We build demonstration and research robots and sell them through dealers to universities and to firms that exhibit at trade fairs. They ask for an adult-size machine on its own feet, so we need a battery-powered, full-size walking humanoid robot.

1. It stands 1,700 mm tall. Upright with its arms hanging, it must fit a flight case 600 mm wide and 350 mm deep inside.
2. It weighs no more than 65 kg with its battery, and can hang from a workshop hoist by the shoulders.
3. It has 32 driven axes in all. Its five-fingered hands shake hands and gesture finger by finger.
4. It carries 10 kg in both hands together, close to the body. Its fingertips reach at least 600 mm from the shoulder.
5. It walks untethered on hall floors, carpet and cable ramps that tilt the foot by up to 10° in any direction, and survives an occasional stumble.
6. It runs for 2 hours on a charge at an average of 235 W. The supply is 46.8 V nominal, to suit our dealers' 54.6 V lithium chargers, and stays below 60 V DC.
7. The battery ships separately, and one person changes it without tools.
8. A bystander at the robot and an operator at a distance can each cut the power to the joints. The computers must keep running and logging.
9. It works indoors at 5 to 35 °C, with no cable showing. It will fall: landing on its seat or back must not load the cells or live electronics.
10. Dealers repair it with hand tools from a small stock of spares, and can change any limb joint's drive themselves.
11. We plan 100 a year at a build cost of no more than €50,000 each, with little money for tooling. The outside is smooth and painted.

**Design reasoning**

**What a stumble asks of a leg**

1. *Loads.* I plan for 55 kg plus 10 kg carried: 65 × 9.81 = 638 N. On one leg with the knee bent 60°, the knee stands 405 × sin 30° = 203 mm ahead of the load, which asks 129 N m. I take a stumble as 2.5 times that, 323 N m, which would use up the leg drive's 330. So the controller catches a stumble with the knee bent no more than 50°, which asks 2.5 × 638 N × 171 mm = 273 N m. In a squat with both knees at 90°, each holds 319 N × 286 mm = 91 N m.

2. *Strain-wave drives on the joints.* A 10:1 planetary drive would take shocks better. For 330 N m at 90 % efficiency it needs 37 N m from its motor. At the air-gap shear I allow (74 kPa) that is a rotor of about 89 × 40 mm in a 112 mm stator, as wide as the whole thigh. An 80:1 strain-wave gear needs a 73 mm motor: 5.2 N m × 80 × 0.8 = 333 N m, in a 94 mm case. The price is a gear that bears its 330 N m only rarely. Planned moves therefore stop at 178 N m.

3. *Two drive sizes for twenty joints.* The leg size serves hips and knees (8). The arm size, 68 mm across and 100:1, serves shoulders, elbows and ankles (12). A drive sized for each axis would save some weight, but the cost aim and the dealers' stock both want few kinds.

| Axis | Needed, N m | Rated / peak, N m |
|---|---|---|
| Hip roll, on one leg | 43 | 82 / 200 |
| Hip pitch, leg held out level | 52 | 82 / 330 |
| Hip yaw, pivoting on the sole | 22 | 60 / 100 |
| Knee, one leg / stumble | 129 / 273 | 82 / 330 |
| Ankle pitch, on the ball / toe | 64 / 94 | 70 / 160 |
| Ankle roll, on the sole's edge | 31 | 26 / 60 |
| Shoulder, 5 kg at arm's length | 38 | 35 / 80 |
| Arm twist, elbow, 5 kg | 21 | 35 / 40, 60 |

The needs rest on estimated link weights. The leg drive's output bearing takes 22 kN × 33.5 mm = 737 N m of tilt. Ten M6 screws at hip pitch and knee hold at least 10 × 10.8 kN × 0.15 × 24 mm = 390 N m by friction.

**Where 32 axes go**

4. *Six a leg, four an arm, six a hand.* Legs need all six to place a foot. Separate fingers and a two-axis thumb take twelve, which leaves eight for the arms. A wrist or neck would cost finger movement, so wrists, neck and waist are fixed. Two depth cameras make up for the still head: one looks level, the other 30° down.

**Three axes in a narrow hip**

5. *Roll first, behind the hip.* With the roll axis over the thigh, 124 mm from the middle, standing on one leg would ask about 81 N m, all of the drive's rating. At 47.5 mm it asks 43. Closer is impossible: the two 94 mm cases already lie 1 mm apart. Pitch and yaw follow in the thigh's top. The bracket from roll to pitch turns a corner in 9 mm plates, so it is 42CrMo4, three times as stiff as aluminium.

6. *Two thigh plates round the knee drive.* One 12 mm plate, 28 mm wide in section at its slot, would see 200 N m / 672 mm³ = 298 MPa at the hip roll's peak. Two plates 50 mm apart take it as 4 kN each, about 12 MPa plus local bending. The outer plate runs on a 6805 bearing and comes off sideways, which frees the knee drive. A 60 mm fan in the thigh cools the knee, yaw and pitch drives.

**A light foot that tilts both ways**

7. *Ankle drives in the calf.* One drive for each ankle axis would need 94 N m on the toes, over the arm size's 70 N m repeated limit. Two drives with 48 mm cranks and rods to the heel share it, 47 N m each. Together they pitch the foot; opposed, they roll it. At 80 N m a rod carries 1.67 kN, and 2.1 kN at the ends of travel, where it pulls at a slant. The 8 mm stainless rod, 253 mm between balls, buckles at about 6 kN.

**Hands that hold 5 kg each**

8. *One self-locking actuator a finger.* A crossed link curls the tip with the first knuckle. The actuator's travel would bend that knuckle some 40° backward, and only the controller ends it at straight. A stop in the palm has to be worked out; the model doesn't have it. Four fingers share 49 N, with the handle on the middle of their first segments: 12.3 N × 21 mm = 0.26 N m each, against 0.5 rated. Worm-gear servos swing and bend the thumb. Folded, it would strike the curled index finger as it swings, so the controller opens that finger first.

**Power that can be cut, carried and fallen on**

9. *Pack.* The charger fixes 13 cells in series. Two in parallel give 46.8 V × 10 Ah = 468 Wh. Three would give 702 Wh, but add nearly 1 kg and half as much volume in a crowded chest. Two fall short of 2 hours, so the pack must take three, and the chest has to make room. Six columns of cells instead of four would be wider than the rear plate's foot, and a taller pack would meet the fans, so plate, fans and back cover have to be laid out afresh. The loads above rest on 55 kg and grow by 1 kg in 65, or 1.5 %.

10. *Falls.* The pack's 8 mm 7075 lid stands on four steel posts on the chest frame, so a blow passes the cells. Behind the hips, metal cups with 8 mm rubber bumpers lead a blow past the roll drives' boards into the 20 mm pelvis plate.

11. *Stopping.* A button on the right flank and a radio relay lie in series with the contactor's coil, so in the model either one cuts the joints at once. The time relay that belongs between them and the coil isn't in it yet, and the power board's converter isn't drawn. The computers are fed ahead of the contactor. Joint brakes would add weight to twenty drives, so there are none, and a stopped robot sinks. Cut off at once, it could land on whoever pressed the button, its locked fingers still round a visitor's hand. So a stop must first make it let go of the hand and squat, and the time relay must then open the contactor regardless. If it carries a load, its hands stay shut, or up to 10 kg would drop on someone's feet; the squat's 91 N m a knee includes that load. The fingers open in 1 s and a squat to 90° at the knees takes 1.2 s, so the relay is to be set to 3 s. This delay has to be tested, as the joints stay live meanwhile, and so has the drop that is left: with the knees at 90° the seat is still some 620 mm above the floor.

12. *Cables.* A chain of leads runs from drive to drive through hollow shafts. Except at the ankle, each drive's own lead twists inside its tube and ends in a plug outside it, so a drive changes without soldering. Hip yaw, arm twist and shoulder pitch have stop pins, or a limp joint could wind its lead up.

**Smooth skin without moulds**

13. *Printed covers.* There are over fifty different shells. At some €8,000 a mould, tooling would add €4,000 a robot in the first year. Printed PA12 with 1.8 to 3 mm walls needs none, and takes sunk screws and paint. It comes rough from the printer, so it must be smoothed before painting.

**Making**

- Milled 7075: most frame plates, links and drive housings. The two dowel holes for a drive are reamed in one set-up.
- Milled 42CrMo4: hip brackets, yokes, ankle cheeks, cranks.
- Turned 7075: sockets and waist column.
- Turned and ground 42CrMo4: rotor shafts and cable tubes, with stock left on the seats. The ankle crosses have ground journals.
- Laser-cut: the two 10 mm chest plates, then drilled in a jig; round caps; finger links.
- Powder-printed PA12: covers, hands, battery case and tray.
- Moulded PC-ABS: only the two drive covers, at 400 and 1,200 a year, with 1.5° of draft.
- Die-cut rubber soles; acrylic windows, cut and bent hot.
- Bought: gear units in cases made to order, frameless motors, encoders, bearings, ball ends, finger actuators, cells, computers, cameras.

**Assembly and service**

1. Build and run in each drive on the bench.
2. Bolt the roll drives and pelvis block to the pelvis plate; add the finished legs.
3. Add waist column, chest floor, and the front plate with its electronics.
4. Add shoulder drives, roof and head mast; close with the rear plate and battery tray.
5. Fit the trunk covers, then arms and head.
6. Slide the pack in and tighten four thumb screws.

To change a drive, take off the covers and the link on its output, unplug it, and undo the case screws. At the knee the thigh fan and the outer thigh plate come off too. At hip yaw and shoulder pitch the next drive must come out first, as it covers the link's screws.

**Check against the brief**

- Height 1,700 mm: met. Width: met, about 530 mm with the arms 6° out to clear the thighs. Depth: met, 148 mm to the toe + 163 mm to the bumpers = 311 mm.
- Mass: 55 kg planned, 56 with the larger pack, against 65; to be weighed. Hoist: two M6 eyes, 270 N each; to be tested.
- 32 axes: met, 12 + 8 + 12. Gestures finger by finger: met, with a drive for each finger and two for the thumb. Handshake: open. If the power fails, the self-locking fingers stay shut, so they need a release by hand, and their grip has to be tested.
- 10 kg: met at the drives, close to the body; printed palms and fingers to be tested. At arm's length it is for short spells only.
- Reach: met, 225 + 280 + 106 + 42 + 36 = 689 mm.
- 10° ramps: the ankle's range meets it, ±39° and ±15°; walking to be tested. Beyond 30° of pitch the controller restricts the roll. Balancing on the sole's edge asks 31 N m of a rated 26, so it must be short.
- Stumble: the knee needs 273 of its 330 N m; to be tested. The ankle, on the ball of the foot, needs 2.5 × 64 = 160 N m, all of its peak. There it has no margin, and on the sole's edge it misses: 2.5 × 31 = 78 N m against 60. So the ankle drives' 80 N m limit must rise to at least 78 × 48 / (2 × 18) = 104 N m, just under their motors' 108, and their frames must prove to bear it. A corner of the sole loads both axes at once and would ask some 170 N m of one drive, more than its motor or gear can give, so the controller must keep a stumble's load off the corners. The drivers count such events, as the gear bears some 500.
- 2 hours: 468 / 235 = 1.99 h with new cells. Narrowly missed, with no reserve for ageing; to be tested. Three cells in parallel give 702 / 235 = 2.99 h.
- Below 60 V: met by the pack, at 54.6 V full. When joints brake, a resistor takes up to 2.6 kW from 56 V on; hard landings are to be tested.
- Battery change without tools: met, with four thumb screws. Shipped separately: it comes out whole, but must first pass the UN 38.3 transport tests.
- Both stops: met in the model's circuit, where either contact opens the contactor at once. The time relay, which delays this by 3 s, has to be added. Until the squat is tested, the robot must hang from the hoist whenever its joints are live.
- Falls on seat or back: to be tested. Falls on the face are not guarded.
- 5 to 35 °C: to be tested. A deep squat exceeds the knees' rating, so it must be short.
- No cable showing: met standing; to be checked at the ends of the joints' travel.
- Dealer repair: met in layout; times to be tested.
- €50,000: not costed, which has to be done before release. Two drive sizes, printed covers and laser-cut chest plates serve it.

**Not yet fit to walk among visitors**

The model that follows doesn't yet have the larger pack, the ankle drives' higher limit, the stops' time relay, the fingers' stop in the palm or their release by hand. All five hold up its release, and so does the test of the squatting stop.

design.py (build123d, millimetres) builds the pieces and their assembly, and ends with product, the parts list, where each made piece names the folder of its shop programs. Its other words: bodies: what moves as one, the first standing still; joins: how the copies of a body hold; joints: a tree, each at 0 in the pose drawn; loops: pins that close a linkage; couples: gears, screws, belts and cables; cables: drawn only; order: each copy with the way it comes from, and how far; show: about six seconds of the product at work; yearly: how many are made in a year; spec: the ratings, loads, sizes and flows of such a product; drives: what moves each axis; tools: tool points with their payload; balances: it walks, flies, swims or balances; tolerances: datums, sizes and fits that matter, by piece. Part 1 of 6:

FILE: design.py
"""Full-size walking humanoid: 1700 mm high, with 32 driven axes.

Each link has its own frame at its joint: x outward on the left side, y backward, z up. The right side is its mirror image.
"""
import math
from functools import cache
from types import SimpleNamespace as Sizes

from build123d import *


# ---- Skeleton
HEIGHT, ANKLE_Z, SHIN, THIGH = 1700, 100, 405, 400
HIP_X, HIP_Z = 124, ANKLE_Z + SHIN + THIGH
ROLL_X, ROLL_Y, ROLL_UP = 47.5, 66, 15  # the hip's roll axis and its output face
SHOULDER_X, SHOULDER_Z, UPPER_ARM, FOREARM = 183, 1347, 225, 280
LEFT, RIGHT = 1, -1

POSE = {
    LEFT: dict(hip_roll=-8, hip_pitch=18, hip_yaw=9, knee=15, shoulder_pitch=0, shoulder_roll=16, arm_twist=4, elbow=13),
    RIGHT: dict(hip_roll=2, hip_pitch=16, hip_yaw=3, knee=39, ankle_pitch=11, ankle_roll=2, shoulder_pitch=-4, shoulder_roll=17, arm_twist=-21, elbow=12),
}

# ---- Threads and fits
PITCH = {2.5: 0.45, 3: 0.5, 4: 0.7, 5: 0.8, 6: 1, 8: 1.25, 12: 0.75, 16: 1}
CLEAR = {2.5: 2.9, 3: 3.4, 4: 4.5, 5: 5.5, 6: 6.6}
SPOT_FACE = {2.5: 5, 3: 6.5, 4: 8, 5: 9.5, 6: 11}
LEAD, SLIP, PRESS = 0.5, 0.04, 0.03  # lead-in chamfer; what comes off a shaft that slips in or is bonded; what is added to one that is pressed
SEAT, BOND, RUN, GRIND = 0.025, 0.2, 0.3, 0.1  # play of a bonded bearing in its H7 seat; of a bonded and of a running pin in a printed hole; a side's stock for grinding

# ---- Joint drives. Distances run from the output face to the rear. Closed strain-wave units with the long, high-torque cups of size 25 and 17, their cases made to order
# cup: the teeth's pitch diameter, the wave bearing's outside, the boss's diameter, the boss's face and the cup's mouth. lead: the grommet's hole, bore and length
# stator and rotor: outside, bore, front and rear. iron and web: where the stator's stack and the rotor's seat end. tube: outside, bore and the encoder ring's seat
# socket_depth and plugs: the bus socket's length, and from its mouth to the lead of a plug that is angled toward the output, straight, or angled toward the rear
LEG = Sizes(name="Leg", case=94, pilot=64, nose=3, race=15, race_r=33.5, vee=4.2, gear=33.5, flange=37.5, ring=49.5, body=77, spigot=73, back=76, board_z=78, end=87,
            bolt=4, bolts=12, bolt_r=42, bolt_seat=7, bolt_length=40, case_dowel=(4, 16), out_bolt=6, out_r=24, out_at=(26, 55, 90, 125, 154), out_thread=13.5, dowel=6, dowel_length=12,
            cup=(63.5, 61.3, 38, 10, 44), wave=(34, 43), wave_seat=25, input_ring=33, input_boss=44, stator=(73, 51, 47.5, 72.5), groove=(39, 70, 73), rotor=(50, 42, 51, 69), iron=69, web=60,
            bearing=(20, 32, 7), bearing_name="6804", bearing_z=65.5, shaft_bore=17, tube=(15, 12, 14), tube_z=5, tube_seat=23, tube_bearing=(15, 21, 4), tube_bearing_name="6702",
            rings=(25, 27, 34), board=(70, 19), posts=(45, 135, 225, 315), post_r=30, lead=(9, 7, 3), lead_r=29, phases=(2.3, 2.1), pad=(54, 306), inlet=(21.5, 315),
            plug=(17, 5.6), plug_r=33, socket_depth=10, plugs={-1: 12, 0: 13, 1: 12}, cable=5, socket=Sizes(flange=52, wall=3, floor=94, bottom=100, bolt=5, spots=(12, 15), window=20), ratio=80)
ARM = Sizes(name="Arm", case=68, pilot=44, nose=2.5, race=11.5, race_r=23, vee=2.4, gear=22, flange=25, ring=33, body=54, spigot=50, back=57, board_z=59, end=67.5,
            bolt=3, bolts=8, bolt_r=30, bolt_seat=7, bolt_length=25, case_dowel=(3, 12), out_bolt=4, out_r=17, out_at=(29, 58, 122, 151), out_thread=9.5, dowel=4, dowel_length=10,
            cup=(43.2, 41.7, 27, 7, 33.5), wave=(26.5, 32.5), wave_seat=18, input_ring=23, input_boss=31, stator=(50, 35, 36, 52), groove=(27, 48.6, 52.6), rotor=(34, 28, 38, 50), iron=50, web=48.5,
            bearing=(15, 24, 5), bearing_name="6802", bearing_z=49, shaft_bore=12, tube=(10, 7.5, 9), tube_z=4, tube_seat=18, tube_bearing=(10, 15, 4), tube_bearing_name="6700",
            rings=(18.5, 20, 26), board=(48, 13), posts=(90, 270), post_r=19.5, lead=(6, 4.4, 4.5), lead_r=20, phases=(1.4, 1.4), pad=(103, 257), inlet=(17.5, 305),
            plug=(13.6, 5), plug_r=22, socket_depth=8.2, plugs={-1: 7.5, 0: 14.8, 1: 10}, cable=4, socket=Sizes(flange=37.5, wall=2.5, floor=73, bottom=78, bolt=4, spots=(11, 10), window=16), ratio=100)
DOWEL_AT, CASE_DOWELS, LEAD_AT = 180, (0, 180), 157  # degrees round the output, the case and the board; the cable leaves at 0
YAW_BOLTS = (26, 55, 125, 154, -26, -55, -125, -154)  # the hip link's ring covers two of the yaw drive's threads
ROLL_BOLTS = (55, 90, 125, 154, -55, -90, -125, -154)  # and the hip bracket's corner two of the roll drive's
# The bus sockets' pins, two for the supply and a signal pair, as place, pad and hole; and how far they stand behind the mouth.
BUS_PINS = {"Leg": ([(-5.4, 4.4, 2.4), (0, 4.4, 2.4), (4.4, 1.4, .8), (6.4, 1.4, .8)], 7.5), "Arm": ([(-4.4, 3.2, 1.8), (0, 3.2, 1.8), (3.6, 1.4, .8), (5.6, 1.4, .8)], 6)}
SEAL_T, RING_HUB, BORE_FLAT = 3, 5, 1  # width of the cable tube's lip seal; length of the output encoder ring's seat; the flat in the board's bore
PLUG_NOSE, PLUG_BOOT, PLUG_KINDS = 5, 2.5, {-1: "forward", 0: "straight", 1: "rearward"}  # how far a plug goes into its socket, and an angled one's boot stands out
PELVIS_GROMMET, COUPLER, ENCODER_GAP, PAD_T = (20, 18, 10), 23, 0.4, 1.5  # hole, bore (it passes a leg's plug) and length; length of a plug pair; the read head's air gap; the thermal pad, unsqueezed
DOWEL = (4, 10)  # between the frames' pieces
DOWEL_PLAY, DOWEL_FLOAT = 0.03, 0.25  # a case dowel's play in gear unit and link; how far it may lie off the middle of its slot
DOWEL_ZONE, WIDE_ZONE = 0.02, 0.035  # the zone of position of its reamed holes; the same in the large plates
# Where nothing else would keep a limp joint from winding its lead up, a dowel in the gear unit's face meets a lug on the link, some 4 degrees past each end of the range.
# high: how far it stands out. at: degrees round the case, on each side
STOPS = {"hip_yaw": Sizes(drive=LEG, high=3.5, at={LEFT: (30, -30), RIGHT: (30, -30)}), "arm_twist": Sizes(drive=ARM, high=2, at={LEFT: (-90,), RIGHT: (90,)}),
         "shoulder_pitch": Sizes(drive=ARM, high=2, at={LEFT: (5,), RIGHT: (175,)})}
STOP_GAP, LUG_FILLET = 0.5, 3.5  # room round a stop pin, and under an arm link's lug; at a lug's root
BOARD_T, POST_D, COVER_WALL, DRAFT = 1.6, 6.5, 1.5, 1.5
KNEE_BEARING, BUSH = (25, 37, 7), Sizes(bore=12, d=14, length=7, flange=(20, 1), end_play=0.15)  # 6805; flanged bush to ISO 3547
JOURNAL_CUP = Sizes(play=0.08, wall=2.5, lid=2, notch=75, flange=(95, 4), bolt_r=44.2, bolts=6)
ROLL_GUARD, BUMPER = Sizes(room=86, lid=3, flange=94), (70, 8)  # the hip roll drives' metal cups, and the rubber on them that a fall on the seat lands on

# ---- Leg frames
YAW_FACE, HIP_PLATE, HIP_FILLET = 61, 9, 3  # from the hip down to the yaw drive's output; thickness on an output face; at the hip link's neck
THIGH_PLATE = Sizes(web=(19, 31), cheek=52.5, neck=50, hub=36, half=24, foot=17, brace=(-291, -308), brace_y=14, top_y=8, slot=8, groove=5, lip=1)
# A fan on the thigh plates' rear edges draws through the cover's back. Its air leaves past the knee drive, and past the yaw and pitch drives through the hip cover's slots.
THIGH_FAN, VENT = Sizes(size=60, t=10, holes=50, sunk=3, z=-204), Sizes(w=4, pitch=7)
ANKLE_DRIVES, ANKLE_DRIVE_Y = (-152, -222), -9
SPINE = [(3, -49, 3), (3, -104, 10), (27, -132, 12), (27, -244, 12), (4, -270, 12), (4, -322, 4), (17, -322), (47, -264, 20), (47, -134, 20), (20, -70, 20), (20, -49, 3)]  # the rib down the shin plate's back
SHIN_HALF, SPINE_HALF, SPINE_HEAD = 6, 9, Sizes(half=14, end=-102)
SPLITTER = Sizes(at=(-32, -87), size=(22, 10, 16), holes=(30, 0), slot=((-11, -71), (-11, -80), 12))
CRANK, CRANK_DROP, ROD_X, BALL_D, BALL_NECK, BALL_SHANK, ROD_D, ROD_THREAD = 48, 5, 18, 14, 8.5, 30, 8, 12
FORK = Sizes(inner=21, outer=29, r=16, rear_r=12, top=-327, step=-360, bolts=(-336, -351), bolt_y=8, seat=15, dowels=(-332, -355))
KNEE_CLAMP, YAW_CLAMP, CROSS_HUB = 5.5, 8, 11  # what the output screws clamp; half the hub
DRUM_SCREWS = [(39, -8), (39, 24)]
SOLE_T, FOOT_PLATE_T, FOOT_RIM = 8, 8, 4
SOLE = [(23.5, -148, 14), (48.5, -87, 38), (40.5, 80, 30)]
FOOT_TOP = SOLE_T + FOOT_PLATE_T - ANKLE_Z
UPRIGHT_BOLTS, UPRIGHT_BAR = [(0, -28), (0, -41), (0, 28), (0, 41)], Sizes(top=-18, bottom=-42, screw=-26, seat=36, dowel=-36, fillet=5.5)
SHOE_SCREWS = {"toe": [(-17, -112), (17, -112)], "upper": [(-25, -8), (25, -8)], "heel": [(-19, 56), (19, 56)]}
SOLE_HOLES = [*((*p, 8) for spots in SHOE_SCREWS.values() for p in spots), *((*p, 7) for p in UPRIGHT_BOLTS)]  # a driver reaches every screw of the foot

# ---- Arm frames
SHOULDER_FACE, TWIST_FACE, ARM_PLATE, ELBOW_FOOT = 44, 51.5, 7, 11
ARM_CLAMP, TWIST_CLAMP, TWIST_PLATE, YOKE_TAB, TAB_HALF = 2.8, 5, 9, (0, 31, -47), 11
LUG_POCKET = ARM.nose - STOP_GAP  # the pilot's recess in the links that have a lug
WRIST_BOLTS = [(-8, -12), (8, -12)]

# ---- Trunk frame
PELVIS_BLOCK = Sizes(half=28, front=-40, bottom=972, back_top=1011, top=1040, bolts=[(x, z) for x in (-20, 20) for z in (980, 1002)], cable_z=991, lead_z=1028, plate=20, sunk=7)
WAIST = Sizes(d=80, bore=40, top=1090, spigot=(46, 3), dowel=(10, -32), bolts=[(x, y) for x in (-20, 20) for y in (-25, 25)])
CHEST = Sizes(inner=38, outer=48, floor=1100, roof=(1397, 1405), floor_bolts=(-34, 0, 34), roof_bolts=(-60, 60), shoulder_bolts=(-29, 29))
MAST = Sizes(y=(-14, -6), top=1672, bolts=(-16, 16))
PACK = Sizes(half=43, z=(1136, 1294), y=(8, 104), lid=96, posts=[(s * x, z) for s in (-1, 1) for x, z in ((16, 1122), (34, 1310))], tabs=(1113, 1324), handle_z=1306, button_z=1150)
CELL, CELL_PITCH, PLUG, GUARD = (21, 70), (19, 21.4), (22, 11), Sizes(w=60, h=100, t=8)  # 21700 cells
CELL_PAD, RETAINER_T, POWER_BUTTON = Sizes(free=2, fitted=1.4), 1.6, 12.5
# Through the front plate: the lined slots beside the power board and under it, as their two centres and width, and the pack wires' grommets.
BOARD_SLOTS, WAIST_SLOT, PACK_GROMMET, LINER_T = [((x, 1202), (x, 1238), 16) for x in (-54, 54)], ((-8, 1116), (8, 1116), 20), (6.5, 4.5, 11), 1
STOP_FACE, CAMERA_HOLES, SPEAKER = 56, 45, (83, -22, 62)
TRAY_SCREWS = [(x, z) for x in (-52, 52) for z in (1190, 1284)]
FRONT_POSTS = {"chest": [(x, z) for x in (-1, 1) for x, z in ((x * 66, 1368), (x * 64, 1262))], "belly": [(x, z) for x in (-1, 1) for x, z in ((x * 55, 1148), (x * 24, 1114))]}
BACK_POSTS = {"back": [(x, z) for x in (-1, 1) for x, z in ((x * 84, 1350), (x * 64, 1236))], "loin": [(x, z) for x in (-1, 1) for x, z in ((x * 55, 1160), (x * 36, 1114))]}
PELVIS_POSTS, HOOD_POSTS, SEAT_POSTS = [(-30, 1015), (12, 1020)], [(34, 1024), (56, 1020)], [(0, 884), (0, 958)]
FACE_POSTS, JAW_POSTS, SKULL_POSTS = [(x, z) for x in (-24, 24) for z in (1556, 1632)], [(-16, 1522), (16, 1522)], [(0, 1545), (0, 1650)]
CAMERA_BOLTS, NECK_SCREWS = [(0, 1606), (0, 1622)], [(-64, -4), (64, -4)]
# The fans draw from the back cover's slots and blow onto the upper computer's fins; the air runs down them and through the lower one's, and leaves at flanks and back.
# Bought units on the front plate: the face that they stand on, the way they stand out, middle (x, z), size, and spacing of their screws.
UNITS = {
    "Control computer": Sizes(y=-CHEST.inner, way=1, at=(0, 1264), size=(100, 24, 72), holes=(108, 24)),
    "Graphics computer": Sizes(y=-CHEST.inner, way=1, at=(0, 1346), size=(100, 34, 90), holes=(108, 60)),
    "Contactor": Sizes(y=-CHEST.inner, way=1, at=(0, 1152), size=(40, 24, 38), holes=(50, 0)),
    "Brake resistor": Sizes(y=-CHEST.inner, way=1, at=(0, 1200), size=(64, 16, 40), holes=(74, 0)),
    "Radio stop": Sizes(y=-CHEST.outer, way=-1, at=(0, 1288), size=(56, 12, 26), holes=(66, 0)),
}
UNIT_FOOT, FANS, FAN_LEADS, FAN = 3, [(-26, 1358), (26, 1358)], [(-64, 1358), (64, 1358)], Sizes(size=40, t=10, holes=32, sunk=0)
POWER_BOARD = Sizes(w=88, h=104, z=1202, holes=(78, 94), stand=6)
# The power board's sockets: x and z of the mouth from the board's middle, and the way it faces. A leg's or an arm's twin lies opposite.
POWER_PLUGS = {"left leg": (9, -51, 270), "right leg": (-9, -51, 270), "left arm": (43, -2, 0), "right arm": (-43, -2, 180),
               "graphics": (43, 15, 0), "control": (-43, 17, 180), "resistor": (43, 33, 0), "coil": (-43, 36, 180), "stop": (-25, -51, 270), "lights": (25, -51, 270), "radio": (-12, 51, 90), "emblem": (12, 51, 90)}
POWER_BUSES = {"left leg": (LEG, 0), "right leg": (LEG, 0), "left arm": (ARM, -1), "right arm": (ARM, -1)}  # the size and the kind of plug
PLUG_Y = -CHEST.outer - POWER_BOARD.stand - BOARD_T - 3
RADIO_PITCH = 1.25  # of the four poles of the radio stop's JST GH socket
POWER_STUDS, PACK_WIRE, PACK_WIRE_X = {"minus": (-35, -24), "plus": (-7, -15), "contactor": (7, -15), "bus": (35, -24)}, 4.3, 56  # 6 mm2 with its insulation
FUSE_PEGS = [(12, -37), (-12, -37)]
IMU = Sizes(z=1005, size=(30, 12, 26), holes=(40, 0))

# ---- Hands. From the wrist
KNUCKLE_Z, FINGERS, FINGER_W, PHALANX, TIP = -106, {"index": -30, "middle": -10, "ring": 10, "little": 30}, 16.5, 42, 36
PUSH_ARM, LINK_ARM, ACTUATOR_PIN, ACTUATOR_CASE = 7, 6.5, (5, -36), 52
THUMB_AT, THUMB_KNUCKLE, THUMB_TIP = (-21, -23, -31), (0, -38, -25), 44
SERVO = Sizes(d=17, length=15, shaft=5, hub=(12, 4), lip=1, gap=.4)  # hub: the steel hexagon's flats and height; lip: the seat's, which the output face lies on
THUMB = Sizes(hub=16, lug=5.6, pin=(4, 12), half=6, barrel=22, cheeks=(3.8, 6), channel=3, lead_z=-8.5)
FIST = dict(curl=82, thumb_swing=42, thumb_bend=50)
PALM_HALF, PALM_BACK, PIN_ROOM, SKIRT = 41, 12, 40.1, Sizes(top=-32, t=1.8)
HAND_SCREWS = [(-20, -52), (20, -52)]

WALL, TRUNK_WALL, SEAM, CREASE = 2.4, 1.8, 0.3, 8
# Limb rows: z, half width, front, back, and how square the front and the back are (0.41 is round).
HIP_ROWS = [(-76, 56, -56, 56, .42, .42), (-62, 54, -58, 55, .45, .45), (-42, 47, -62, 54, .6, .55), (0, 45, -62, 56, .68, .6), (30, 43, -56, 50, .66, .6),
            (52, 37, -45, 37, .6, .55), (66, 26, -31, 22, .5, .5), (72, 10, -14, 4, .42, .42)]
THIGH_ROWS = [(-404, 42, -38, 30, .7, .7), (-376, 54, -45, 40, .88, .86), (-347, 54, -46, 43, .82, .86), (-316, 45.5, -46, 43, .66, .76), (-288, 43, -48, 43, .52, .6), (-230, 48, -53, 48, .46, .5),
              (-160, 55, -59, 55, .43, .44), (-115, 57, -59, 56, .42, .42), (-77, 56, -56, 56, .42, .42)]
SHIN_ROWS = [(-429, 32, -7, 7, .8, .8), (-421, 33, -18, 18, .8, .8), (-403, 34, -25, 25, .8, .8), (-370, 34, -28, 30, .74, .78), (-335, 34, -33, 43, .62, .72), (-300, 35, -39, 54, .54, .7),
             (-258, 42.5, -48, 59, .58, .72), (-220, 45, -52, 60, .66, .7), (-155, 45, -53, 60, .66, .7), (-125, 45, -53, 55, .56, .7), (-95, 41, -51, 38, .5, .62), (-74, 34, -51, 28, .55, .6),
             (-58, 23.5, -53, 26, .8, .7), (-32, 23.5, -55, 45, .85, .85), (0, 23.5, -55, 54, .85, .85), (28, 23.5, -47, 47, .85, .85), (46, 23, -29, 29, .85, .85), (54, 22, -8, 8, .85, .85)]
SHIN_SEAM = -61  # one shin cover would be longer than the powder bed, so its top is a piece of its own
DELTOID_ROWS = [(-76, 39, -39, 39, .42, .42), (-60, 40, -42, 40, .54, .46), (-42, 41.5, -42.5, 42, .62, .58), (-20, 42, -42, 42, .68, .68), (-5, 40, -39, 39, .66, .66)]
UPPER_ARM_ROWS = [(-227, 31, -26, 26, .7, .7), (-205, 39, -32, 35, .84, .82), (-175, 40.5, -34, 38, .8, .72), (-145, 41, -39, 39, .66, .66), (-115, 41, -41, 40, .58, .58), (-77, 39, -39, 39, .42, .42)]
FOREARM_ROWS = [(-278, 22, -26, 26, .5, .5), (-250, 24, -27, 28, .48, .48), (-190, 31, -33, 35, .48, .46), (-130, 37, -37, 40, .5, .46), (-95, 36, -36, 39, .52, .46), (-74, 30, -32, 33, .55, .5), (-62, 22, -26, 26, .56, .6)]
HEAD_ROWS = [(1482, 24, -80, -18, .6, .42), (1497, 39, -87, 14, .42, .42), (1525, 50, -91, 38, .42, .42), (1560, 57, -94, 54, .48, .42), (1600, 59, -95, 62, .52, .42), (1640, 56, -88, 58, .54, .42),
             (1672, 48, -77, 44, .56, .42), (1691, 35, -62, 26, .5, .42), (1700, 14, -36, 0, .42, .42)]
NECK_ROWS = [(1396, 58, -62, 52, .42, .42), (1420, 52, -54, 46, .42, .42), (1450, 44, -48, 40, .42, .42), (1480, 43, -50, 36, .42, .42), (1512, 41, -54, 30, .42, .42)]
PELVIS_ROWS = [(856, 26, -38, 40, .5, .6), (864, 40, -58, 60, .55, .7), (886, 47, -75, 70, .6, .75), (930, 51, -80, 96, .6, .8), (972, 54, -81, 130, .6, .66), (1012, 56, -80, 130, .58, .6),
               (1046, 56, -76, 90, .54, .4), (1079, 48, -56, 50, .44, .42), (1088, 45, -50, 40, .42, .42)]
# Torso rows: z, the breastbone (half width, y), the chest's crease (x, y), the flank (x, front y, back y), the back (half width, y).
TORSO_ROWS = [(1082, 18, -58, 38, -56, 62, -32, 36, 42, 60), (1100, 22, -72, 46, -69, 78, -36, 44, 56, 76), (1135, 24, -86, 52, -82, 88, -40, 48, 66, 90), (1190, 26, -97, 64, -91, 97, -40, 52, 76, 100),
              (1250, 24, -104, 50, -101, 108, -36, 56, 82, 104), (1286, 24, -107, 49, -104, 122, -42, 58, 86, 104), (1312, 28, -107, 86, -96, 132, -50, 60, 92, 102), (1336, 30, -105, 118, -84, 136, -54, 59, 94, 99),
              (1362, 30, -98, 117, -78, 136, -53, 57, 96, 93), (1390, 30, -84, 109, -66, 135, -45, 50, 98, 82), (1410, 30, -68, 92, -54, 120, -30, 40, 86, 70), (1432, 24, -50, 56, -42, 74, -20, 28, 50, 54)]
# Shoe rows, from the ankle: z, half width of forefoot and heel, toe (half width, y), heel y.
SHOE_ROWS = [(-91, 44, 35, 22, -138, 60), (-78, 44, 35, 21, -136, 60), (-63, 38, 34, 18, -116, 60), (-50, 27, 30, 15, -88, 60), (-35, 19, 26, 13, -60, 60), (-22, 17, 24, 12, -46, 60)]
TOE_ROWS = [(-91, 48, 42, 25, -143, 60), (-82, 49, 42, 25, -146, 60), (-70, 48, 42, 23, -143, 60), (-58, 44, 40, 20, -124, 60), (-50, 37, 36, 16, -100, 60)]
HEEL_ROWS = [(-91, 40, -30, 76, .5, .55), (-70, 41, -30, 79, .5, .55), (-45, 39, -30, 78, .5, .58), (-22, 34, -30, 74, .5, .62)]
KNEE_CHEEK = Sizes(inner=25, r=56, crown=39, face=56, flat=45, cap=82)
ELBOW_CHEEK = Sizes(inner=19, r=41, crown=31, face=42, flat=31.5, cap=60)
SHOULDER_CHEEK = Sizes(inner=26, r=44, crown=34, face=44, flat=35, cap=64)
KNEE_LINER, ELBOW_LINER = Sizes(y=-24, foot=53, top=THIGH + THIGH_PLATE.brace[1], half=11, flare=11), Sizes(y=-9, foot=42, top=UPPER_ARM - TWIST_FACE - ARM.socket.bottom - ELBOW_FOOT, half=17, flare=1)
# Flats on the thigh's dome and front, as (y, z) of the cut.
HIP_FLAT = [(-26, 78), (-50, 40), (-61, -20), (-62, -38), (-70, -44)]
THIGH_FLAT = [(-66, -116), (-57, -130), (-52.5, -146), (-41.5, -300), (-42.5, -312), (-52, -332)]
FOREARM_FLAT = [(-18, -58), (-31, -96), (-42, -104)]
# Lines in the skin: down the calf's side as (y, z), round the thigh's top, and down the cheeks as (x, z). An oval dimple lies over the inner ankle, and a tongue on the instep.
LINE, CALF_LINE, THIGH_LINE, CHEEK_LINE = Sizes(w=2, deep=.8), [(42, -126), (6, -92), (1, -106), (-2, -176)], -100, [(43, 1566), (41, 1548), (23, 1515)]
ANKLE_DIMPLE, TONGUE, TOE_STEP = ((-4, -314), (-2, -342), 20), Sizes(outline=[(12, -100, 3), (5, -47, 3)], high=2), Sizes(half=15, top=-79)
# A three-cornered dimple lies under the knee on each side, as (y, z), and a crease runs along the chest's lower edge, as (x, z).
CALF_DIMPLE, RIB_CREASE = [(2, -76, 1.5), (-28, -76, 1.5), (-17, -88, 3)], [(46, 1282), (76, 1217), (90, 1205)]
# Screws of the limb covers, as (y, z)
HIP_TIES, SHIN_TIES = [(-42, -43), (38, -44), (-8, 54)], [(-12, -100), (-34, -187), (-4, -312)]
SHROUD_TIES = [(-8, -55), (-24, -51)]
THIGH_TIES, THIGH_POSTS = [(-47.5, -119), (-38, -204), (-30, -303), (38, -168), (31, -262)], [(-17, -192), (17, -260)]
UPPER_ARM_TIES, UPPER_ARM_POSTS = [(-28, -137), (28, -137), (26, -172)], [(-11, -150), (11, -166)]
ELBOW_TIES, FOREARM_TIES = [(-10, -46), (10, -46)], [(-12, -108), (12, -165), (-9, -240)]
TIE = Sizes(d=2.9, length=19, grip=7, pilot=2.3, clear=3.2, head=6.4, boss=10, leg_frame=5)
CAP_T, CAP_SCREW_R, HIP_CAP = 1.5, 28.5, 66
DELTOID_POSTS, DELTOID_TIE = [(-13, -26), (13, -26)], (34.6, -38)
BAND = Sizes(r=41, edge=38.5, bore=35.4, half=25.3, mouth=31, screw_r=31, screws=(45, 135))
DRUM = Sizes(r=54, start=6, end=36)
TORSO_SPLIT, PELVIS_SPLIT, PELVIS_TOP, SEAT_TOP = 10, 20, 1079, 986
BELLY_TOP = 1214  # above it the narrow black rim is part of the panel
RIB_LINE = [(0, 1289), (33, 1289), (42, 1260), (66, 1208), (100, 1180), (150, 1176)]
PANEL = [(0, 1285), (31, 1285), (39, 1257), (57, 1194), (41, 1132, 6), (0, 1132)]
PANEL_FACE = [(0, 1281), (28, 1281), (36, 1255), (50, 1196), (36, 1156, 5), (0, 1156)]
ACCENT = [(0, 1283), (26, 1283, 4), (35, 1261, 4), (16, 1210, 5), (0, 1210)]
PANEL_BACK, ACCENT_BACK, EMBLEM = -78, -93, Sizes(y=-104, z=1337, d=58, deep=6, tilt=12, lamp=26)
COLLAR_RECESS = [(62, 1424, 3), (66, 1402, 3), (112, 1393, 3), (112, 1404, 3)]
# The windows are smoked acrylic sheet, bent hot to the radius r about a line that leans back; y is their front.
VISOR, BROW, PANE_T = Sizes(y=-94.5, z=1584, w=84, h=25, r=59, lean=0), Sizes(y=-77.3, z=1670, w=64, h=19, r=66, lean=26), 2
# The brow's camera looks level, the visor's down at the floor and the hands
CAMERA, CAMERAS = (58, 17, 17), {"Depth camera": Sizes(y=-81, z=1588, tilt=30), "Brow camera": Sizes(y=-63, z=1670, tilt=0)}
FACE_LINE = [(-120, 1503), (-74, 1502), (-66, 1510), (-52, 1560), (-40, 1610), (-36, 1660), (-22, 1720), (-120, 1720)]
CHIN, BROW_LINE = [(0, 1490), (22, 1490), (13, 1510), (0, 1510)], [(-100, 1606), (-100, 1603), (-76, 1603), (-30, 1596), (-30, 1599), (-76, 1606)]
JAW_LINE, EAR = [(-120, 1470), (2, 1470), (2, 1520), (31, 1560), (31, 1621), (-120, 1621)], Sizes(y=-4, z=1586, d=62, seat=53, face=66)
TOE_LINE, HEEL_Y = [(0, -103), (13, -103, 4), (36, -60), (70, -52)], 36
LIGHTS = {"Belly light": Sizes(y=-82, z=1143, size=(18, 5, 5)), "Pelvis light": Sizes(y=-71, z=1038, size=(44, 7, 5))}
STOP_BUTTON, EYE, FLANK_HOLE = (-22, 1040), (88, TORSO_SPLIT), (110, 1299)


# ======== Shapes that many pieces share
X, Y, Z = Vector(1, 0, 0), Vector(0, 1, 0), Vector(0, 0, 1)
CUT, KEEP = Mode.SUBTRACT, Mode.INTERSECT
FAR = 400


def polar(r, degrees):
    return r * math.cos(math.radians(degrees)), r * math.sin(math.radians(degrees))


def outline(points):
    """A flat face through (u, v) corners; a third number rounds that corner."""
    face = Face(Wire.make_polygon([p[:2] for p in points]))
    for u, v, r in (p for p in points if len(p) > 2):
        face = face.fillet_2d(r, [face.vertices().sort_by_distance((u, v, 0))[0]])
    return face if face.normal_at().Z > 0 else -face


def both_ways(points):
    """An outline completed by its mirror image about u = 0."""
    return [*points, *((-p[0], *p[1:]) for p in reversed(points) if p[0])]


def prism(axis, shape, start=-FAR, end=FAR):
    """An outline drawn from the side (X: y, z), the front (Y: x, z) or above (Z: x, y), extruded from start to end."""
    plane = {0: Plane.YZ, 1: Plane.XZ, 2: Plane.XY}[list(axis).index(1)]
    face = outline(shape) if isinstance(shape, list) else shape.face()
    return Solid.extrude((plane * face).translate(axis * start), axis * (end - start))


def rod(d, at, way, length):
    return Solid.make_cylinder(d / 2, length, Plane(at, z_dir=way))


def block(x0, x1, y0, y1, z0, z1):
    return Solid.make_box(x1 - x0, y1 - y0, z1 - z0, Plane((x0, y0, z0)))


def turned(profile, way=Z, at=(0, 0, 0)):
    """A profile of (radius, distance along way) revolved about way."""
    return Plane(at, z_dir=way) * Solid.revolve(Plane.XZ * outline(profile), 360, Axis.Z)


def even(rows, step):
    """Rows at even steps, on curves that pass through the given ones and never overshoot them."""
    steps = [math.hypot(b[0] - a[0], max(abs(v - u) for u, v in zip(a[1:], b[1:]))) for a, b in zip(rows, rows[1:])]
    rates = [[(v - u) / h for u, v in zip(a, b)] for a, b, h in zip(rows, rows[1:], steps)]
    slopes = [rates[0], *([2 * p * q / (p + q) if p * q > 0 else 0 for p, q in zip(a, b)] for a, b in zip(rates, rates[1:])), rates[-1]]
    out, count = [], max(round(sum(steps) / step), 8)
    for i in range(count + 1):
        s, k = i * sum(steps) / count, 0
        while k < len(steps) - 1 and s > steps[k]:
            s, k = s - steps[k], k + 1
        t, h = s / steps[k], steps[k]
        out.append([(1 + 2 * t) * (1 - t) ** 2 * a + t * (1 - t) ** 2 * h * p + t * t * (3 - 2 * t) * b + t * t * (t - 1) * h * q for a, b, p, q in zip(rows[k], rows[k + 1], slopes[k], slopes[k + 1])])
    return out


def limb_section(w, front, back, square_front, square_back):
    mid = (front + back) / 2
    return [(w * square_front, front), (w, mid + (front - mid) * square_front), (w, mid + (back - mid) * square_back), (w * square_back, back)]


def torso_section(bone_w, bone_y, crease_x, crease_y, flank_x, flank_front, flank_back, back_w, back_y):
    bone, crease, flank = Vector(bone_w, bone_y), Vector(crease_x, crease_y), Vector(flank_x, flank_front)
    before, after = (crease + (p - crease).normalized() * CREASE for p in (bone, flank))
    return [*((p.X, p.Y) for p in (bone, before, crease, after, flank)), (flank_x, flank_back), (back_w, back_y)]


def shoe_section(ball, heel, toe_w, toe_y, heel_y):
    return [(toe_w * .7, toe_y), (toe_w * 1.25, toe_y * .96), (ball * 1.06, toe_y * .58), (heel, -8), (heel, heel_y * .7), (heel * .55, heel_y)]


def hull(rows, wall=0.0, section=limb_section, half=False, shut=(False, False), step=13):
    """A smooth solid along z, each section a spline inside the polygon that section() gives for x > 0.
    With wall it is the room inside, which runs past an end unless that is shut. half: only the side x > 0."""
    if wall:
        ends = []
        for closed, a, b in ((shut[0], rows[0], rows[1]), (shut[1], rows[-1], rows[-2])):
            t = (wall if closed else -3) / abs(b[0] - a[0])
            ends.append([u + (v - u) * (t if closed or not k else 0) for k, (u, v) in enumerate(zip(a, b))])
        rows = [ends[0], *rows[1:-1], ends[1]]
    rows = even(rows, step)
    rims = [[Vector(*p, row[0]) for p in section(*row[1:])] for row in rows]
    rims = [[Vector(-rim[0].X, rim[0].Y, rim[0].Z), *rim, Vector(-rim[-1].X, rim[-1].Y, rim[-1].Z)] for rim in rims]
    wires = []
    for k, rim in enumerate(rims):
        below, above = rims[max(k - 1, 0)], rims[min(k + 1, len(rims) - 1)]
        sides = []  # each side of the polygon, moved in by the wall where the skin leans
        for i in range(len(rim) - 1):
            inward, rise = Z.cross(rim[i + 1] - rim[i]).normalized(), above[i] + above[i + 1] - below[i] - below[i + 1]
            sides.append((inward, wall * min(math.hypot(1, rise.dot(inward) / rise.Z), 2.4)))
        points = [p + m * a + (n - m * m.dot(n)) * ((b - a * m.dot(n)) / max(1 - m.dot(n) ** 2, .25)) for p, (m, a), (n, b) in zip(rim[1:], sides, sides[1:])]
        edge = -1 if wall and half else 0
        front, back = Vector(edge, points[0].Y, points[0].Z), Vector(edge, points[-1].Y, points[0].Z)
        net = [front, *points, back] if half else [back, *(Vector(-p.X, p.Y, p.Z) for p in reversed(points)), *points, back]
        curve = Edge.make_bspline(net, [0, 0, *range(len(net) - 1), len(net) - 2, len(net) - 2], 2)
        wires.append(Wire([curve, Edge.make_line(back, front)] if half else [curve]))
    return Solid.make_loft(wires)


def flat_cut(points, wall):
    """What lies in front of a line of (y, z) points; with wall, that much deeper."""
    return prism(X, [*((y + wall, z) for y, z in points), (-FAR, points[-1][1]), (-FAR, points[0][1])])


def cheek(c, wall, way, at):
    """The bevelled disc that covers one end of a drive."""
    start = c.inner - bool(wall)
    return turned([(0, start), (c.r - wall, start), (c.r - wall, c.crown - wall / 2, 8 - wall), (c.flat - wall / 2, c.face - 1.2 * wall), (0, c.face - 1.2 * wall)], way, at)


def disc(r, u=0, v=0):
    return Face(Wire.make_circle(r, Plane((u, v, 0))))


def slot(a, b, width):
    """A round-ended slot between two centres."""
    a, b = Vector(*a), Vector(*b)
    along = (b - a).normalized() * width / 2
    across = Z.cross(along)
    return Face(Wire([Edge.make_line(a - across, b - across), Edge.make_three_point_arc(b - across, b + along, b + across),
                      Edge.make_line(b + across, a + across), Edge.make_three_point_arc(a + across, a - along, a - across)]))


def belt(circles):
    """The outline of a belt laid anticlockwise round circles (u, v, r); a negative radius bends it inward, 0 is a corner."""
    spans = []
    for (u, v, r), (u2, v2, r2) in zip(circles, circles[1:] + circles[:1]):
        angle = math.atan2(v2 - v, u2 - u) - math.acos((r - r2) / math.hypot(u2 - u, v2 - v))
        out = Vector(math.cos(angle), math.sin(angle))
        spans.append((Vector(u, v) + out * r, Vector(u2, v2) + out * r2))
    edges = []
    for (_, _, r), before, after in zip(circles, spans[-1:] + spans, spans):
        if r and (before[1] - after[0]).length > 1e-6:
            edges.append(Edge.make_tangent_arc(before[1], before[1] - before[0], after[0]))
        edges.append(Edge.make_line(*after))
    return Face(Wire(edges))


def rounded(u0, u1, v0, v1, r):
    return outline([(u0, v0, r), (u1, v0, r), (u1, v1, r), (u0, v1, r)])


def hole(kind, d, at, way, depth):
    """kind: "drill", "flat" (a counterbore), "sink" (a countersink d across), "ream", "blind ream", "tap", "blind tap" or "seat" (bored, with a lead-in)."""
    return Sizes(kind=kind, d=d, at=Vector(at), way=Vector(way), depth=depth)


def hole_shape(h):
    if h.kind == "blind tap":  # the tap drill goes three pitches further
        core, end = (h.d - PITCH[h.d]) / 2, h.depth + 3 * PITCH[h.d]
        return turned([(0, 0), (h.d / 2, 0), (h.d / 2, h.depth), (core, h.depth), (core, end), (0, end)], h.way, h.at)
    if h.kind == "blind ream":
        return turned([(0, 0), (h.d / 2, 0), (h.d / 2, h.depth), (0, h.depth + .3 * h.d)], h.way, h.at)
    if h.kind == "seat":
        return turned([(0, 0), (h.d / 2 + LEAD, 0), (h.d / 2, LEAD), (h.d / 2, h.depth), (0, h.depth)], h.way, h.at)
    if h.kind == "sink":
        return turned([(0, 0), (h.d / 2, 0), (0, h.d / 2)], h.way, h.at)
    return rod(h.d, h.at, h.way, h.depth)


def drilled(builder, holes):
    """Makes the holes in the piece that is being built. The piece keeps its blank and its list of holes for the machine programs."""
    blank = builder.part
    for kinds in (("seat", "flat", "sink"), ("drill", "ream", "blind ream", "tap", "blind tap")):
        if shapes := [hole_shape(h) for h in holes if h.kind in kinds]:
            add(shapes, mode=CUT)
    builder.part.blank, builder.part.holes = blank, holes
    return builder.part


def handed(piece, side):
    """The left piece, or its mirror image."""
    if side == LEFT:
        return piece
    with BuildPart() as other:
        add(piece.mirror(Plane.YZ))
    if hasattr(piece, "holes"):
        other.part.blank = piece.blank.mirror(Plane.YZ)
        other.part.holes = [hole(h.kind, h.d, (-h.at.X, h.at.Y, h.at.Z), (-h.way.X, h.way.Y, h.way.Z), h.depth) for h in piece.holes]
    return other.part


def lathe_piece(profile):
    with BuildPart() as piece:
        revolve(Plane.XZ * outline(profile), Axis.Z)
    return piece.part


# ======== Standard parts. Cap screws are of class 12.9, the other machine screws 10.9; all come with a thread-locking patch
HEADS = {"ISO4762": {2.5: (4.5, 2.5, 2), 3: (5.5, 3, 2.5), 4: (7, 4, 3), 5: (8.5, 5, 4), 6: (10, 6, 5)}, "ISO7380": {3: (5.7, 1.65, 2), 4: (7.6, 2.2, 2.5), 6: (10.5, 3.3, 4)},
         "ISO10642": {5: (11.2, 3.1, 3)}, "TAPPING": {2.2: (4.2, 1.8, 1.6), 2.9: (5.5, 2.4, 2)}}


def make_screw(standard, d, length):
    across, high, key = HEADS[standard][d]
    r, h, tip = across / 2, high, 0.8 * d if standard == "TAPPING" else 0.12 * d
    head = {"ISO4762": [(d / 2, 0), (r, 0), (r, .9 * h), (r - .1 * h, h), (0, h)], "ISO7380": [(d / 2, 0), (r, 0), (r, .15 * h), (.8 * r, .65 * h), (.45 * r, h), (0, h)],
            "ISO10642": [(d / 2, -h), (r, 0), (0, 0)], "TAPPING": [(d / 2, 0), (r, 0), (r, .58 * h), (.68 * r, h), (0, h)]}[standard]
    with BuildPart() as screw:
        revolve(Plane.XZ * outline([(0, -length), (.1 * d if standard == "TAPPING" else d / 2 - tip, -length), (d / 2, tip - length), *head]), Axis.Z)
        with BuildSketch(Plane.XY.offset(head[-1][1])):
            if standard == "TAPPING":
                Rectangle(1.4 * key, .3 * key)
                Rectangle(.3 * key, 1.4 * key)
            else:
                RegularPolygon(key / 2, 6, major_radius=False)
        extrude(amount=-.55 * h, mode=CUT)
    return screw.part


def make_pin(d, length):
    c = d / 10
    return lathe_piece([(0, 0), (d / 2 - c, 0), (d / 2, c), (d / 2, length - c), (d / 2 - c, length), (0, length)])


def make_lock_nut():
    with BuildPart() as nut:
        with BuildSketch():
            RegularPolygon(6.5, 6, major_radius=False)
            Circle(ROD_D / 2, mode=CUT)
        extrude(amount=4)
    return nut.part


def sleeve(outside, bore, start, end, c=0.3):
    """A ring with its edges broken by c."""
    a, b = bore / 2, outside / 2
    return lathe_piece([(a + c, start), (b - c, start), (b, start + c), (b, end - c), (b - c, end), (a + c, end), (a, end - c), (a, start + c)])


def make_grommet(d, bore, length):
    """A flanged rubber bush for a hole d across, which squeezes it; its flange lies on z = 0."""
    r = d / 2 + .15
    return lathe_piece([(bore / 2, -length), (r - .4, -length), (r, .8 - length), (r, 0), (d / 2 + 1, 0), (d / 2 + 1, .8), (bore / 2, .8)])


def make_bush():
    """Its flange lies under z = 0."""
    bore, r, (flange, t) = BUSH.bore / 2, (BUSH.d + SLIP) / 2, BUSH.flange
    return lathe_piece([(bore + .3, -t), (flange / 2, -t), (flange / 2, 0), (r, 0), (r, BUSH.length - t - .6), (r - .25, BUSH.length - t), (bore, BUSH.length - t), (bore, .3 - t)])


def make_inner_ring(bore, outside, width):
    return sleeve(bore + .32 * (outside - bore), bore, 0, width)


def make_outer_ring(bore, outside, width):
    """With the balls and seals."""
    r, lip, seal = outside / 2, outside / 2 - .16 * (outside - bore), bore / 2 + .16 * (outside - bore) + .05
    return lathe_piece([(lip, 0), (r - .3, 0), (r, .3), (r, width - .3), (r - .3, width), (lip, width), (lip, width - .3), (seal, width - .3), (seal, .3), (lip, .3)])


# ======== The joint drives: z runs from the output face to the rear, the cable leaves toward +x
def case_bolts(d):
    return [polar(d.bolt_r, (k + .5) * 360 / d.bolts) for k in range(d.bolts)]


def case_dowels(d):
    return [polar(d.bolt_r, a) for a in CASE_DOWELS]


def out_bolts(d, angles=None):
    """The output's threads, or those at the angles."""
    return [polar(d.out_r, a) for a in angles or [s * a for s in (1, -1) for a in d.out_at]]


def board_posts(d):
    return [polar(d.post_r, a) for a in d.posts]


def raceway(d, play):
    """Where the rings of the crossed-roller bearing part: the nose, the rollers' pitch circle and their outer half."""
    nose, r, mid, high = (d.pilot - SLIP) / 2 + play, d.race_r + play, (d.nose + d.race) / 2, d.vee + play / 2
    return [(nose, d.nose + .8 - play), (r, d.nose + .8 - play), (r, mid - high), (r + high, mid), (r, mid + high)]


def make_output_ring(d):
    """Inner ring of the crossed-roller bearing, which is the output flange. Through its bore a ram backs the wave generator while the rotor shaft is pressed in."""
    r, bore, (_, _, boss, boss_z, _) = d.pilot / 2 - SLIP / 2, d.tube_seat / 2, d.cup
    with BuildPart() as ring:
        revolve(Plane.XZ * outline([(bore + 2, 0), (r - LEAD, 0), (r, LEAD), *raceway(d, 0), (d.race_r, d.out_thread), (boss / 2, d.out_thread), (boss / 2, boss_z), (bore, boss_z),
                                    (bore, d.tube_z + 1.5), (bore + 2, d.tube_z + 1.5)]), Axis.Z)
        with Locations(*out_bolts(d)):
            Cylinder(d.out_bolt / 2, 2 * d.out_thread, mode=CUT)
        with Locations(polar(d.out_r, DOWEL_AT)):
            Cylinder(d.dowel / 2, d.dowel_length + 2, mode=CUT)
    return ring.part


def make_bearing_ring(d):
    """Outer ring of the crossed-roller bearing, with the lip seal and the holes for the stop pins."""
    vee, pins = raceway(d, .15), {a: stop.high for stop in STOPS.values() if stop.drive is d for angles in stop.at.values() for a in angles}
    with BuildPart() as ring:
        revolve(Plane.XZ * outline([(vee[0][0], d.nose), (d.case / 2 - LEAD, d.nose), (d.case / 2, d.nose + LEAD), (d.case / 2, d.race), (vee[-1][0], d.race), *vee[::-1]]), Axis.Z)
        with Locations(*case_bolts(d)):
            Cylinder(CLEAR[d.bolt] / 2, 2 * d.race, mode=CUT)
            Cylinder(SPOT_FACE[d.bolt] / 2 - .25, 2 * d.bolt_seat, mode=CUT)
        add([rod(DOWEL[0] + SLIP, (*polar(d.bolt_r, a), d.nose), Z, DOWEL[1] - high) for a, high in pins.items()], mode=CUT)
    return ring.part


def hub_end(d):
    """Where the wave generator's hub ends against the rotor shaft's collar."""
    return d.rotor[2] - 1.5


def make_circular_spline(d):
    """Its spigot holds the teeth and pilots the motor's housing, whose dowels slip into two radial slots. Its rear wall, with the sealed input bearing, shuts the grease in."""
    teeth, pilot, boss, bore = d.cup[0] / 2 + .2, (d.stator[0] - SLIP) / 2, d.input_boss / 2, d.input_ring / 2 + .05
    floor, wall, end = d.cup[4] + .5, d.stator[2] - .5, hub_end(d) - .5
    with BuildPart() as spline:
        revolve(Plane.XZ * outline([(teeth + 1, d.race), (d.case / 2, d.race), (d.case / 2, d.gear), (pilot, d.gear), (pilot, wall - LEAD), (pilot - LEAD, wall), (boss, wall), (boss, end), (bore, end),
                                    (bore, floor), (teeth, floor), (teeth, d.wave[0]), (teeth + 1, d.wave[0] - 1)]), Axis.Z)
        with Locations(*case_bolts(d)):
            Cylinder(CLEAR[d.bolt] / 2, 2 * d.gear, mode=CUT)
        with BuildSketch(Plane.XY.offset(d.gear)):
            add([slot(polar(d.bolt_r - DOWEL_FLOAT, a), polar(d.bolt_r + DOWEL_FLOAT, a), d.case_dowel[0] + DOWEL_PLAY) for a in CASE_DOWELS])
        extrude(amount=-(d.case_dowel[1] - d.flange + d.gear) / 2 - .6, mode=CUT)
    return spline.part


def make_flexspline(d):
    (pitch, wave, boss, boss_z, mouth), bore, floor = d.cup, d.tube_seat / 2, d.out_thread + .4
    r = wave / 2 + .1
    return lathe_piece([(bore, boss_z), (boss / 2, boss_z), (boss / 2, floor), (r + .5, floor), (r + .5, d.wave[0] - 1), (pitch / 2, d.wave[0]), (pitch / 2, mouth), (r, mouth), (r, floor + .5), (bore, floor + .5)])


def make_wave_generator(d):
    """With its hub and the input bearing's inner ring."""
    (start, end), r, bore, hub, lip = d.wave, d.cup[1] / 2, d.wave_seat / 2, d.input_ring / 2, d.shaft_bore / 2
    return lathe_piece([(lip, start), (r, start), (r, end), (hub, end), (hub, hub_end(d)), (bore + .3, hub_end(d)), (bore, hub_end(d) - .3), (bore, start + 1.5), (lip, start + 1.5)])


def make_stator(d):
    """Laminations between the potted end windings."""
    r, bore, start, end, front, rear = (d.stator[0] - SLIP) / 2, d.stator[1] / 2, *d.stator[2:], d.rotor[2], d.iron
    turns = d.groove[1] / 2 - .5
    return lathe_piece([(bore + 1, start), (turns, start), (turns, front), (r, front), (r, rear), (turns, rear), (turns, end), (bore + 1, end), (bore + 1, rear), (bore, rear), (bore, front), (bore + 1, front)])


def make_rotor(d):
    return sleeve(*d.rotor)


def make_rotor_ring(d):
    """The motor encoder's ring. Like the output's it is magnetised in fine poles, whose field dies away within a millimetre. Its hub holds the bearing's inner ring."""
    bore, hub, z = d.bearing[0] / 2 + PRESS, d.bearing[0] / 2 + 1.4, d.bearing_z + d.bearing[2]
    return lathe_piece([(bore, z), (hub, z), (hub, z + 1.1), (d.rings[2] / 2, z + 1.1), (d.rings[2] / 2, d.back), (d.rings[1] / 2, d.back), (d.rings[1] / 2, z + 1.7), (bore, z + 1.7)])


def make_output_encoder_ring(d):
    """Its hub stands on the cable tube's shoulder, which sets the read gap."""
    bore, r, foot = d.tube[2] / 2, d.rings[0] / 2, d.back - RING_HUB
    return lathe_piece([(bore + .1, foot), (bore + 1, foot), (bore + 1, d.back - 1), (r, d.back - 1), (r, d.back), (bore, d.back), (bore, foot + .1)])


def make_tube_seal(d):
    """Shuts the grease in between rotor shaft and cable tube. Its lip faces the gear, at z = 0."""
    a, b = d.tube[0] / 2, d.tube_bearing[1] / 2 + .08
    return lathe_piece([(b - .3, 0), (b, .6), (b, SEAL_T), (a + .5, SEAL_T), (a - .15, .8), (a + .2, 0), (a + .9, 0), (a + 1.3, SEAL_T - 1), (b - .9, SEAL_T - 1), (b - .9, 0)])


def make_encoder_head(d):
    """The read head of both rings, a module that is soldered under the driver board."""
    return sleeve(d.rings[2] + 1, d.board[1], d.back + ENCODER_GAP, d.board_z, .1)


def encoder_room(d):
    return d.rings[2] + 2


def make_thermal_pad(d):
    """Squeezed between the transistors and the housing."""
    with BuildPart() as pad:
        with BuildSketch(Plane.XY.offset(d.back)):
            add(outline([(0, 0), *(polar(d.case, d.pad[0] + (d.pad[1] - d.pad[0]) * k / 4) for k in range(5))]))
            Circle(d.board[0] / 2, mode=KEEP)
            Circle(encoder_room(d) / 2, mode=CUT)
            for r, a, width in [(d.lead_r, LEAD_AT, d.lead[0] + 2.4), *((d.post_r, a, POST_D + .6) for a in d.posts)]:
                add(slot(polar(r, a), polar(d.case, a), width), mode=CUT)
        extrude(amount=PAD_T)
    return pad.part


def phase_leads(d):
    """Where the motor's three wires pass the grommet and are soldered into the board."""
    x, y = polar(d.lead_r, LEAD_AT)
    return [(x + u, y + v) for u, v in (polar(d.phases[1], LEAD_AT + a) for a in (-60, 60, 180))]

def make_coupler(d):
    """A keyed plug and socket, mated, where the leads of two drives meet. It lies along z."""
    with BuildPart() as pair:
        add(prism(Z, rounded(-d.plug[0] / 2, d.plug[0] / 2, -d.plug[1] / 2, d.plug[1] / 2, 1.5), 0, COUPLER))
        add(rod(d.cable + .2, (0, 0, 0), Z, COUPLER), mode=CUT)
    return pair.part


def plug_nose(d, grow=0.0):
    """The keyed shape that a bus plug and its socket share, seen along the plug."""
    w, low, high = d.plug[0] / 2 - .8 + grow, .8 - grow, d.plug[1] - .8 + grow
    return outline([(-w, low), (w - 1, low), (w, low + 1), (w, high - 1), (w - 1, high), (-w, high)])


def supply_pins(d, play=0.0):
    """The holes of a bus socket's two thick pins, or with play the pins. The signal pair's are left off"""
    pins, behind = BUS_PINS[d.name]
    return [rod(drill - play, (-behind, y, 0), -Z, BOARD_T + play) for y, _, drill in pins[:2]]


def bus_mouth(d):
    return Plane((d.plug_r, 0, d.board_z + BOARD_T))


def make_bus_socket(d):
    """It stands on z = 0, with its mouth at the origin toward +x."""
    with BuildPart() as socket:
        add([block(-d.socket_depth, 0, -d.plug[0] / 2, d.plug[0] / 2, 0, d.plug[1]), *supply_pins(d, .3)])
        add(prism(X, plug_nose(d), -PLUG_NOSE - .3, 0), mode=CUT)
    return socket.part


def plug_lead(d, kind):
    """Where the lead leaves a plug of that kind, and the way it runs, from the socket's mouth."""
    return Vector(d.plugs[kind], 0, d.plug[1] / 2 + kind * (d.plug[1] / 2 + PLUG_BOOT)), Z * kind if kind else X


def make_bus_plug(d, kind):
    """Moulded onto its lead, straight or at a right angle. It lies as in its socket."""
    (at, way), w, boot = plug_lead(d, kind), d.plug[0] / 2, d.cable / 2 + 1
    nose = prism(X, plug_nose(d, PRESS / 2), -PLUG_NOSE, 0)
    with BuildPart() as plug:
        add(prism(Z, belt([(0, w, 0), (0, -w, 0), (5, -w, 0), *([(at.X, 0, boot)] if kind else [(at.X, -boot, 0), (at.X, boot, 0)]), (5, w, 0)]), 0, d.plug[1]))
        add(nose.chamfer(.4, None, nose.faces().sort_by(Axis.X)[0].edges()))
        if kind:
            heel, end = d.plug[1] * (kind < 0), at.X + boot  # the corner that the lead turns away from is bevelled
            add(rod(2 * boot - .2, at, -way, PLUG_BOOT))
            add(prism(Y, [(end - boot, heel), (end, heel), (end, heel + kind * boot)]), mode=CUT)
        add(rod(d.cable, at, -way, 1), mode=CUT)
    return plug.part


def lead_bend(d):
    """The bend of a drive's own lead, from its tube toward the board's pads: its centre's distance from the axis, its centre's height and its radius."""
    r = 3 * d.cable + .2
    return r - (d.tube[1] - d.cable) / 2 + .1, d.end - COVER_WALL - d.cable / 2 - .3 - r, r


def inlet_plane(d):
    return Plane((0, 0, 0), x_dir=(*polar(1, d.inlet[1]), 0), z_dir=Z)


def make_lead_anchor(d):
    """The lead is potted in its bent channel, so that the joint's twist ends here, short of the solder. It is keyed in the board's bore and lies under the lid; the lead leaves along +x."""
    (x, z, r), w, bore, board = lead_bend(d), d.cable / 2 + .1, (d.board[1] - BOND) / 2, d.board_z + BOARD_T
    channel = (disc(r + w, x, z) + rounded(1, FAR, z, FAR, .5)) - disc(r - w, x, z)
    with BuildPart() as anchor:
        add([rod(2 * bore, (0, 0, d.board_z), Z, BOARD_T + d.plug[1]), block(0, d.inlet[0] - 5, -w - 1.2, w + 1.2, board, board + d.plug[1])])
        add([block(-FAR, BORE_FLAT - bore, -FAR, FAR, 0, FAR), prism(Y, channel, -w, w), block(bore, FAR, -w, w, 0, FAR)], mode=CUT)
    return anchor.part


def housing_profile(d, back):
    stator, seat, body, wall, room = d.stator[0] / 2, (d.bearing[1] + SEAT) / 2, (d.body - SLIP) / 2, d.bearing_z + d.bearing[2], encoder_room(d) / 2
    return [(stator + LEAD, d.gear), (d.case / 2 - LEAD, d.gear), (d.case / 2, d.gear + LEAD), (d.case / 2, d.flange), (body, d.flange), (body, d.back - 3), (body - LEAD, d.back - 2.5),
            ((d.spigot - SLIP) / 2, d.back - 2.5), ((d.spigot - SLIP) / 2, back), (room, back), (room, wall + .8), (seat - 1.3, wall + .8), (seat - 1.3, wall), (seat, wall), (seat, d.bearing_z + .3),
            (seat + .3, d.bearing_z), (stator, d.bearing_z), (stator, d.gear + LEAD)]


def make_housing(d):
    """The rear end winding lies in a groove round the bearing's seat, which the rotor overhangs; the rear face takes the transistors' heat."""
    inside, outside, floor = d.groove
    with BuildPart() as housing:
        revolve(Plane.XZ * outline(housing_profile(d, d.back)), Axis.Z)
        with BuildSketch(Plane.XY.offset(floor)):
            Circle(outside / 2)
            Circle(inside / 2, mode=CUT)
        extrude(amount=d.bearing_z - floor, mode=CUT)
        with BuildSketch(Plane.XY.offset(d.iron)):
            Circle(d.stator[0] / 2)
            Circle(inside / 2, mode=CUT)
        extrude(amount=d.flange - d.iron, mode=CUT)
        with BuildSketch(Plane.XY.offset(d.back)):
            with Locations(*board_posts(d)):
                Circle(POST_D / 2)
        extrude(amount=d.board_z - d.back)
        return drilled(housing, [*(hole("drill", CLEAR[d.bolt], (*p, d.gear), Z, d.flange - d.gear) for p in case_bolts(d)),
                                 *(hole("ream", d.case_dowel[0] - PRESS, (*p, d.gear), Z, d.flange - d.gear) for p in case_dowels(d)),
                                 *(hole("tap", 2.5, (*p, d.board_z), -Z, d.board_z - floor) for p in board_posts(d)),
                                 hole("drill", d.lead[0], (*polar(d.lead_r, LEAD_AT), d.back), -Z, d.back - floor)])


def shaft_seats(d):
    """Diameter, start and end of the two ground seats: the wave generator's, and the bearing's (k5)."""
    return [(d.wave_seat + PRESS, d.wave[0] + 2, hub_end(d)), (d.bearing[0] + PRESS / 3, d.bearing_z, d.bearing_z + d.bearing[2] + 1.5)]


def tube_bearing_end(d):
    return d.web - 2
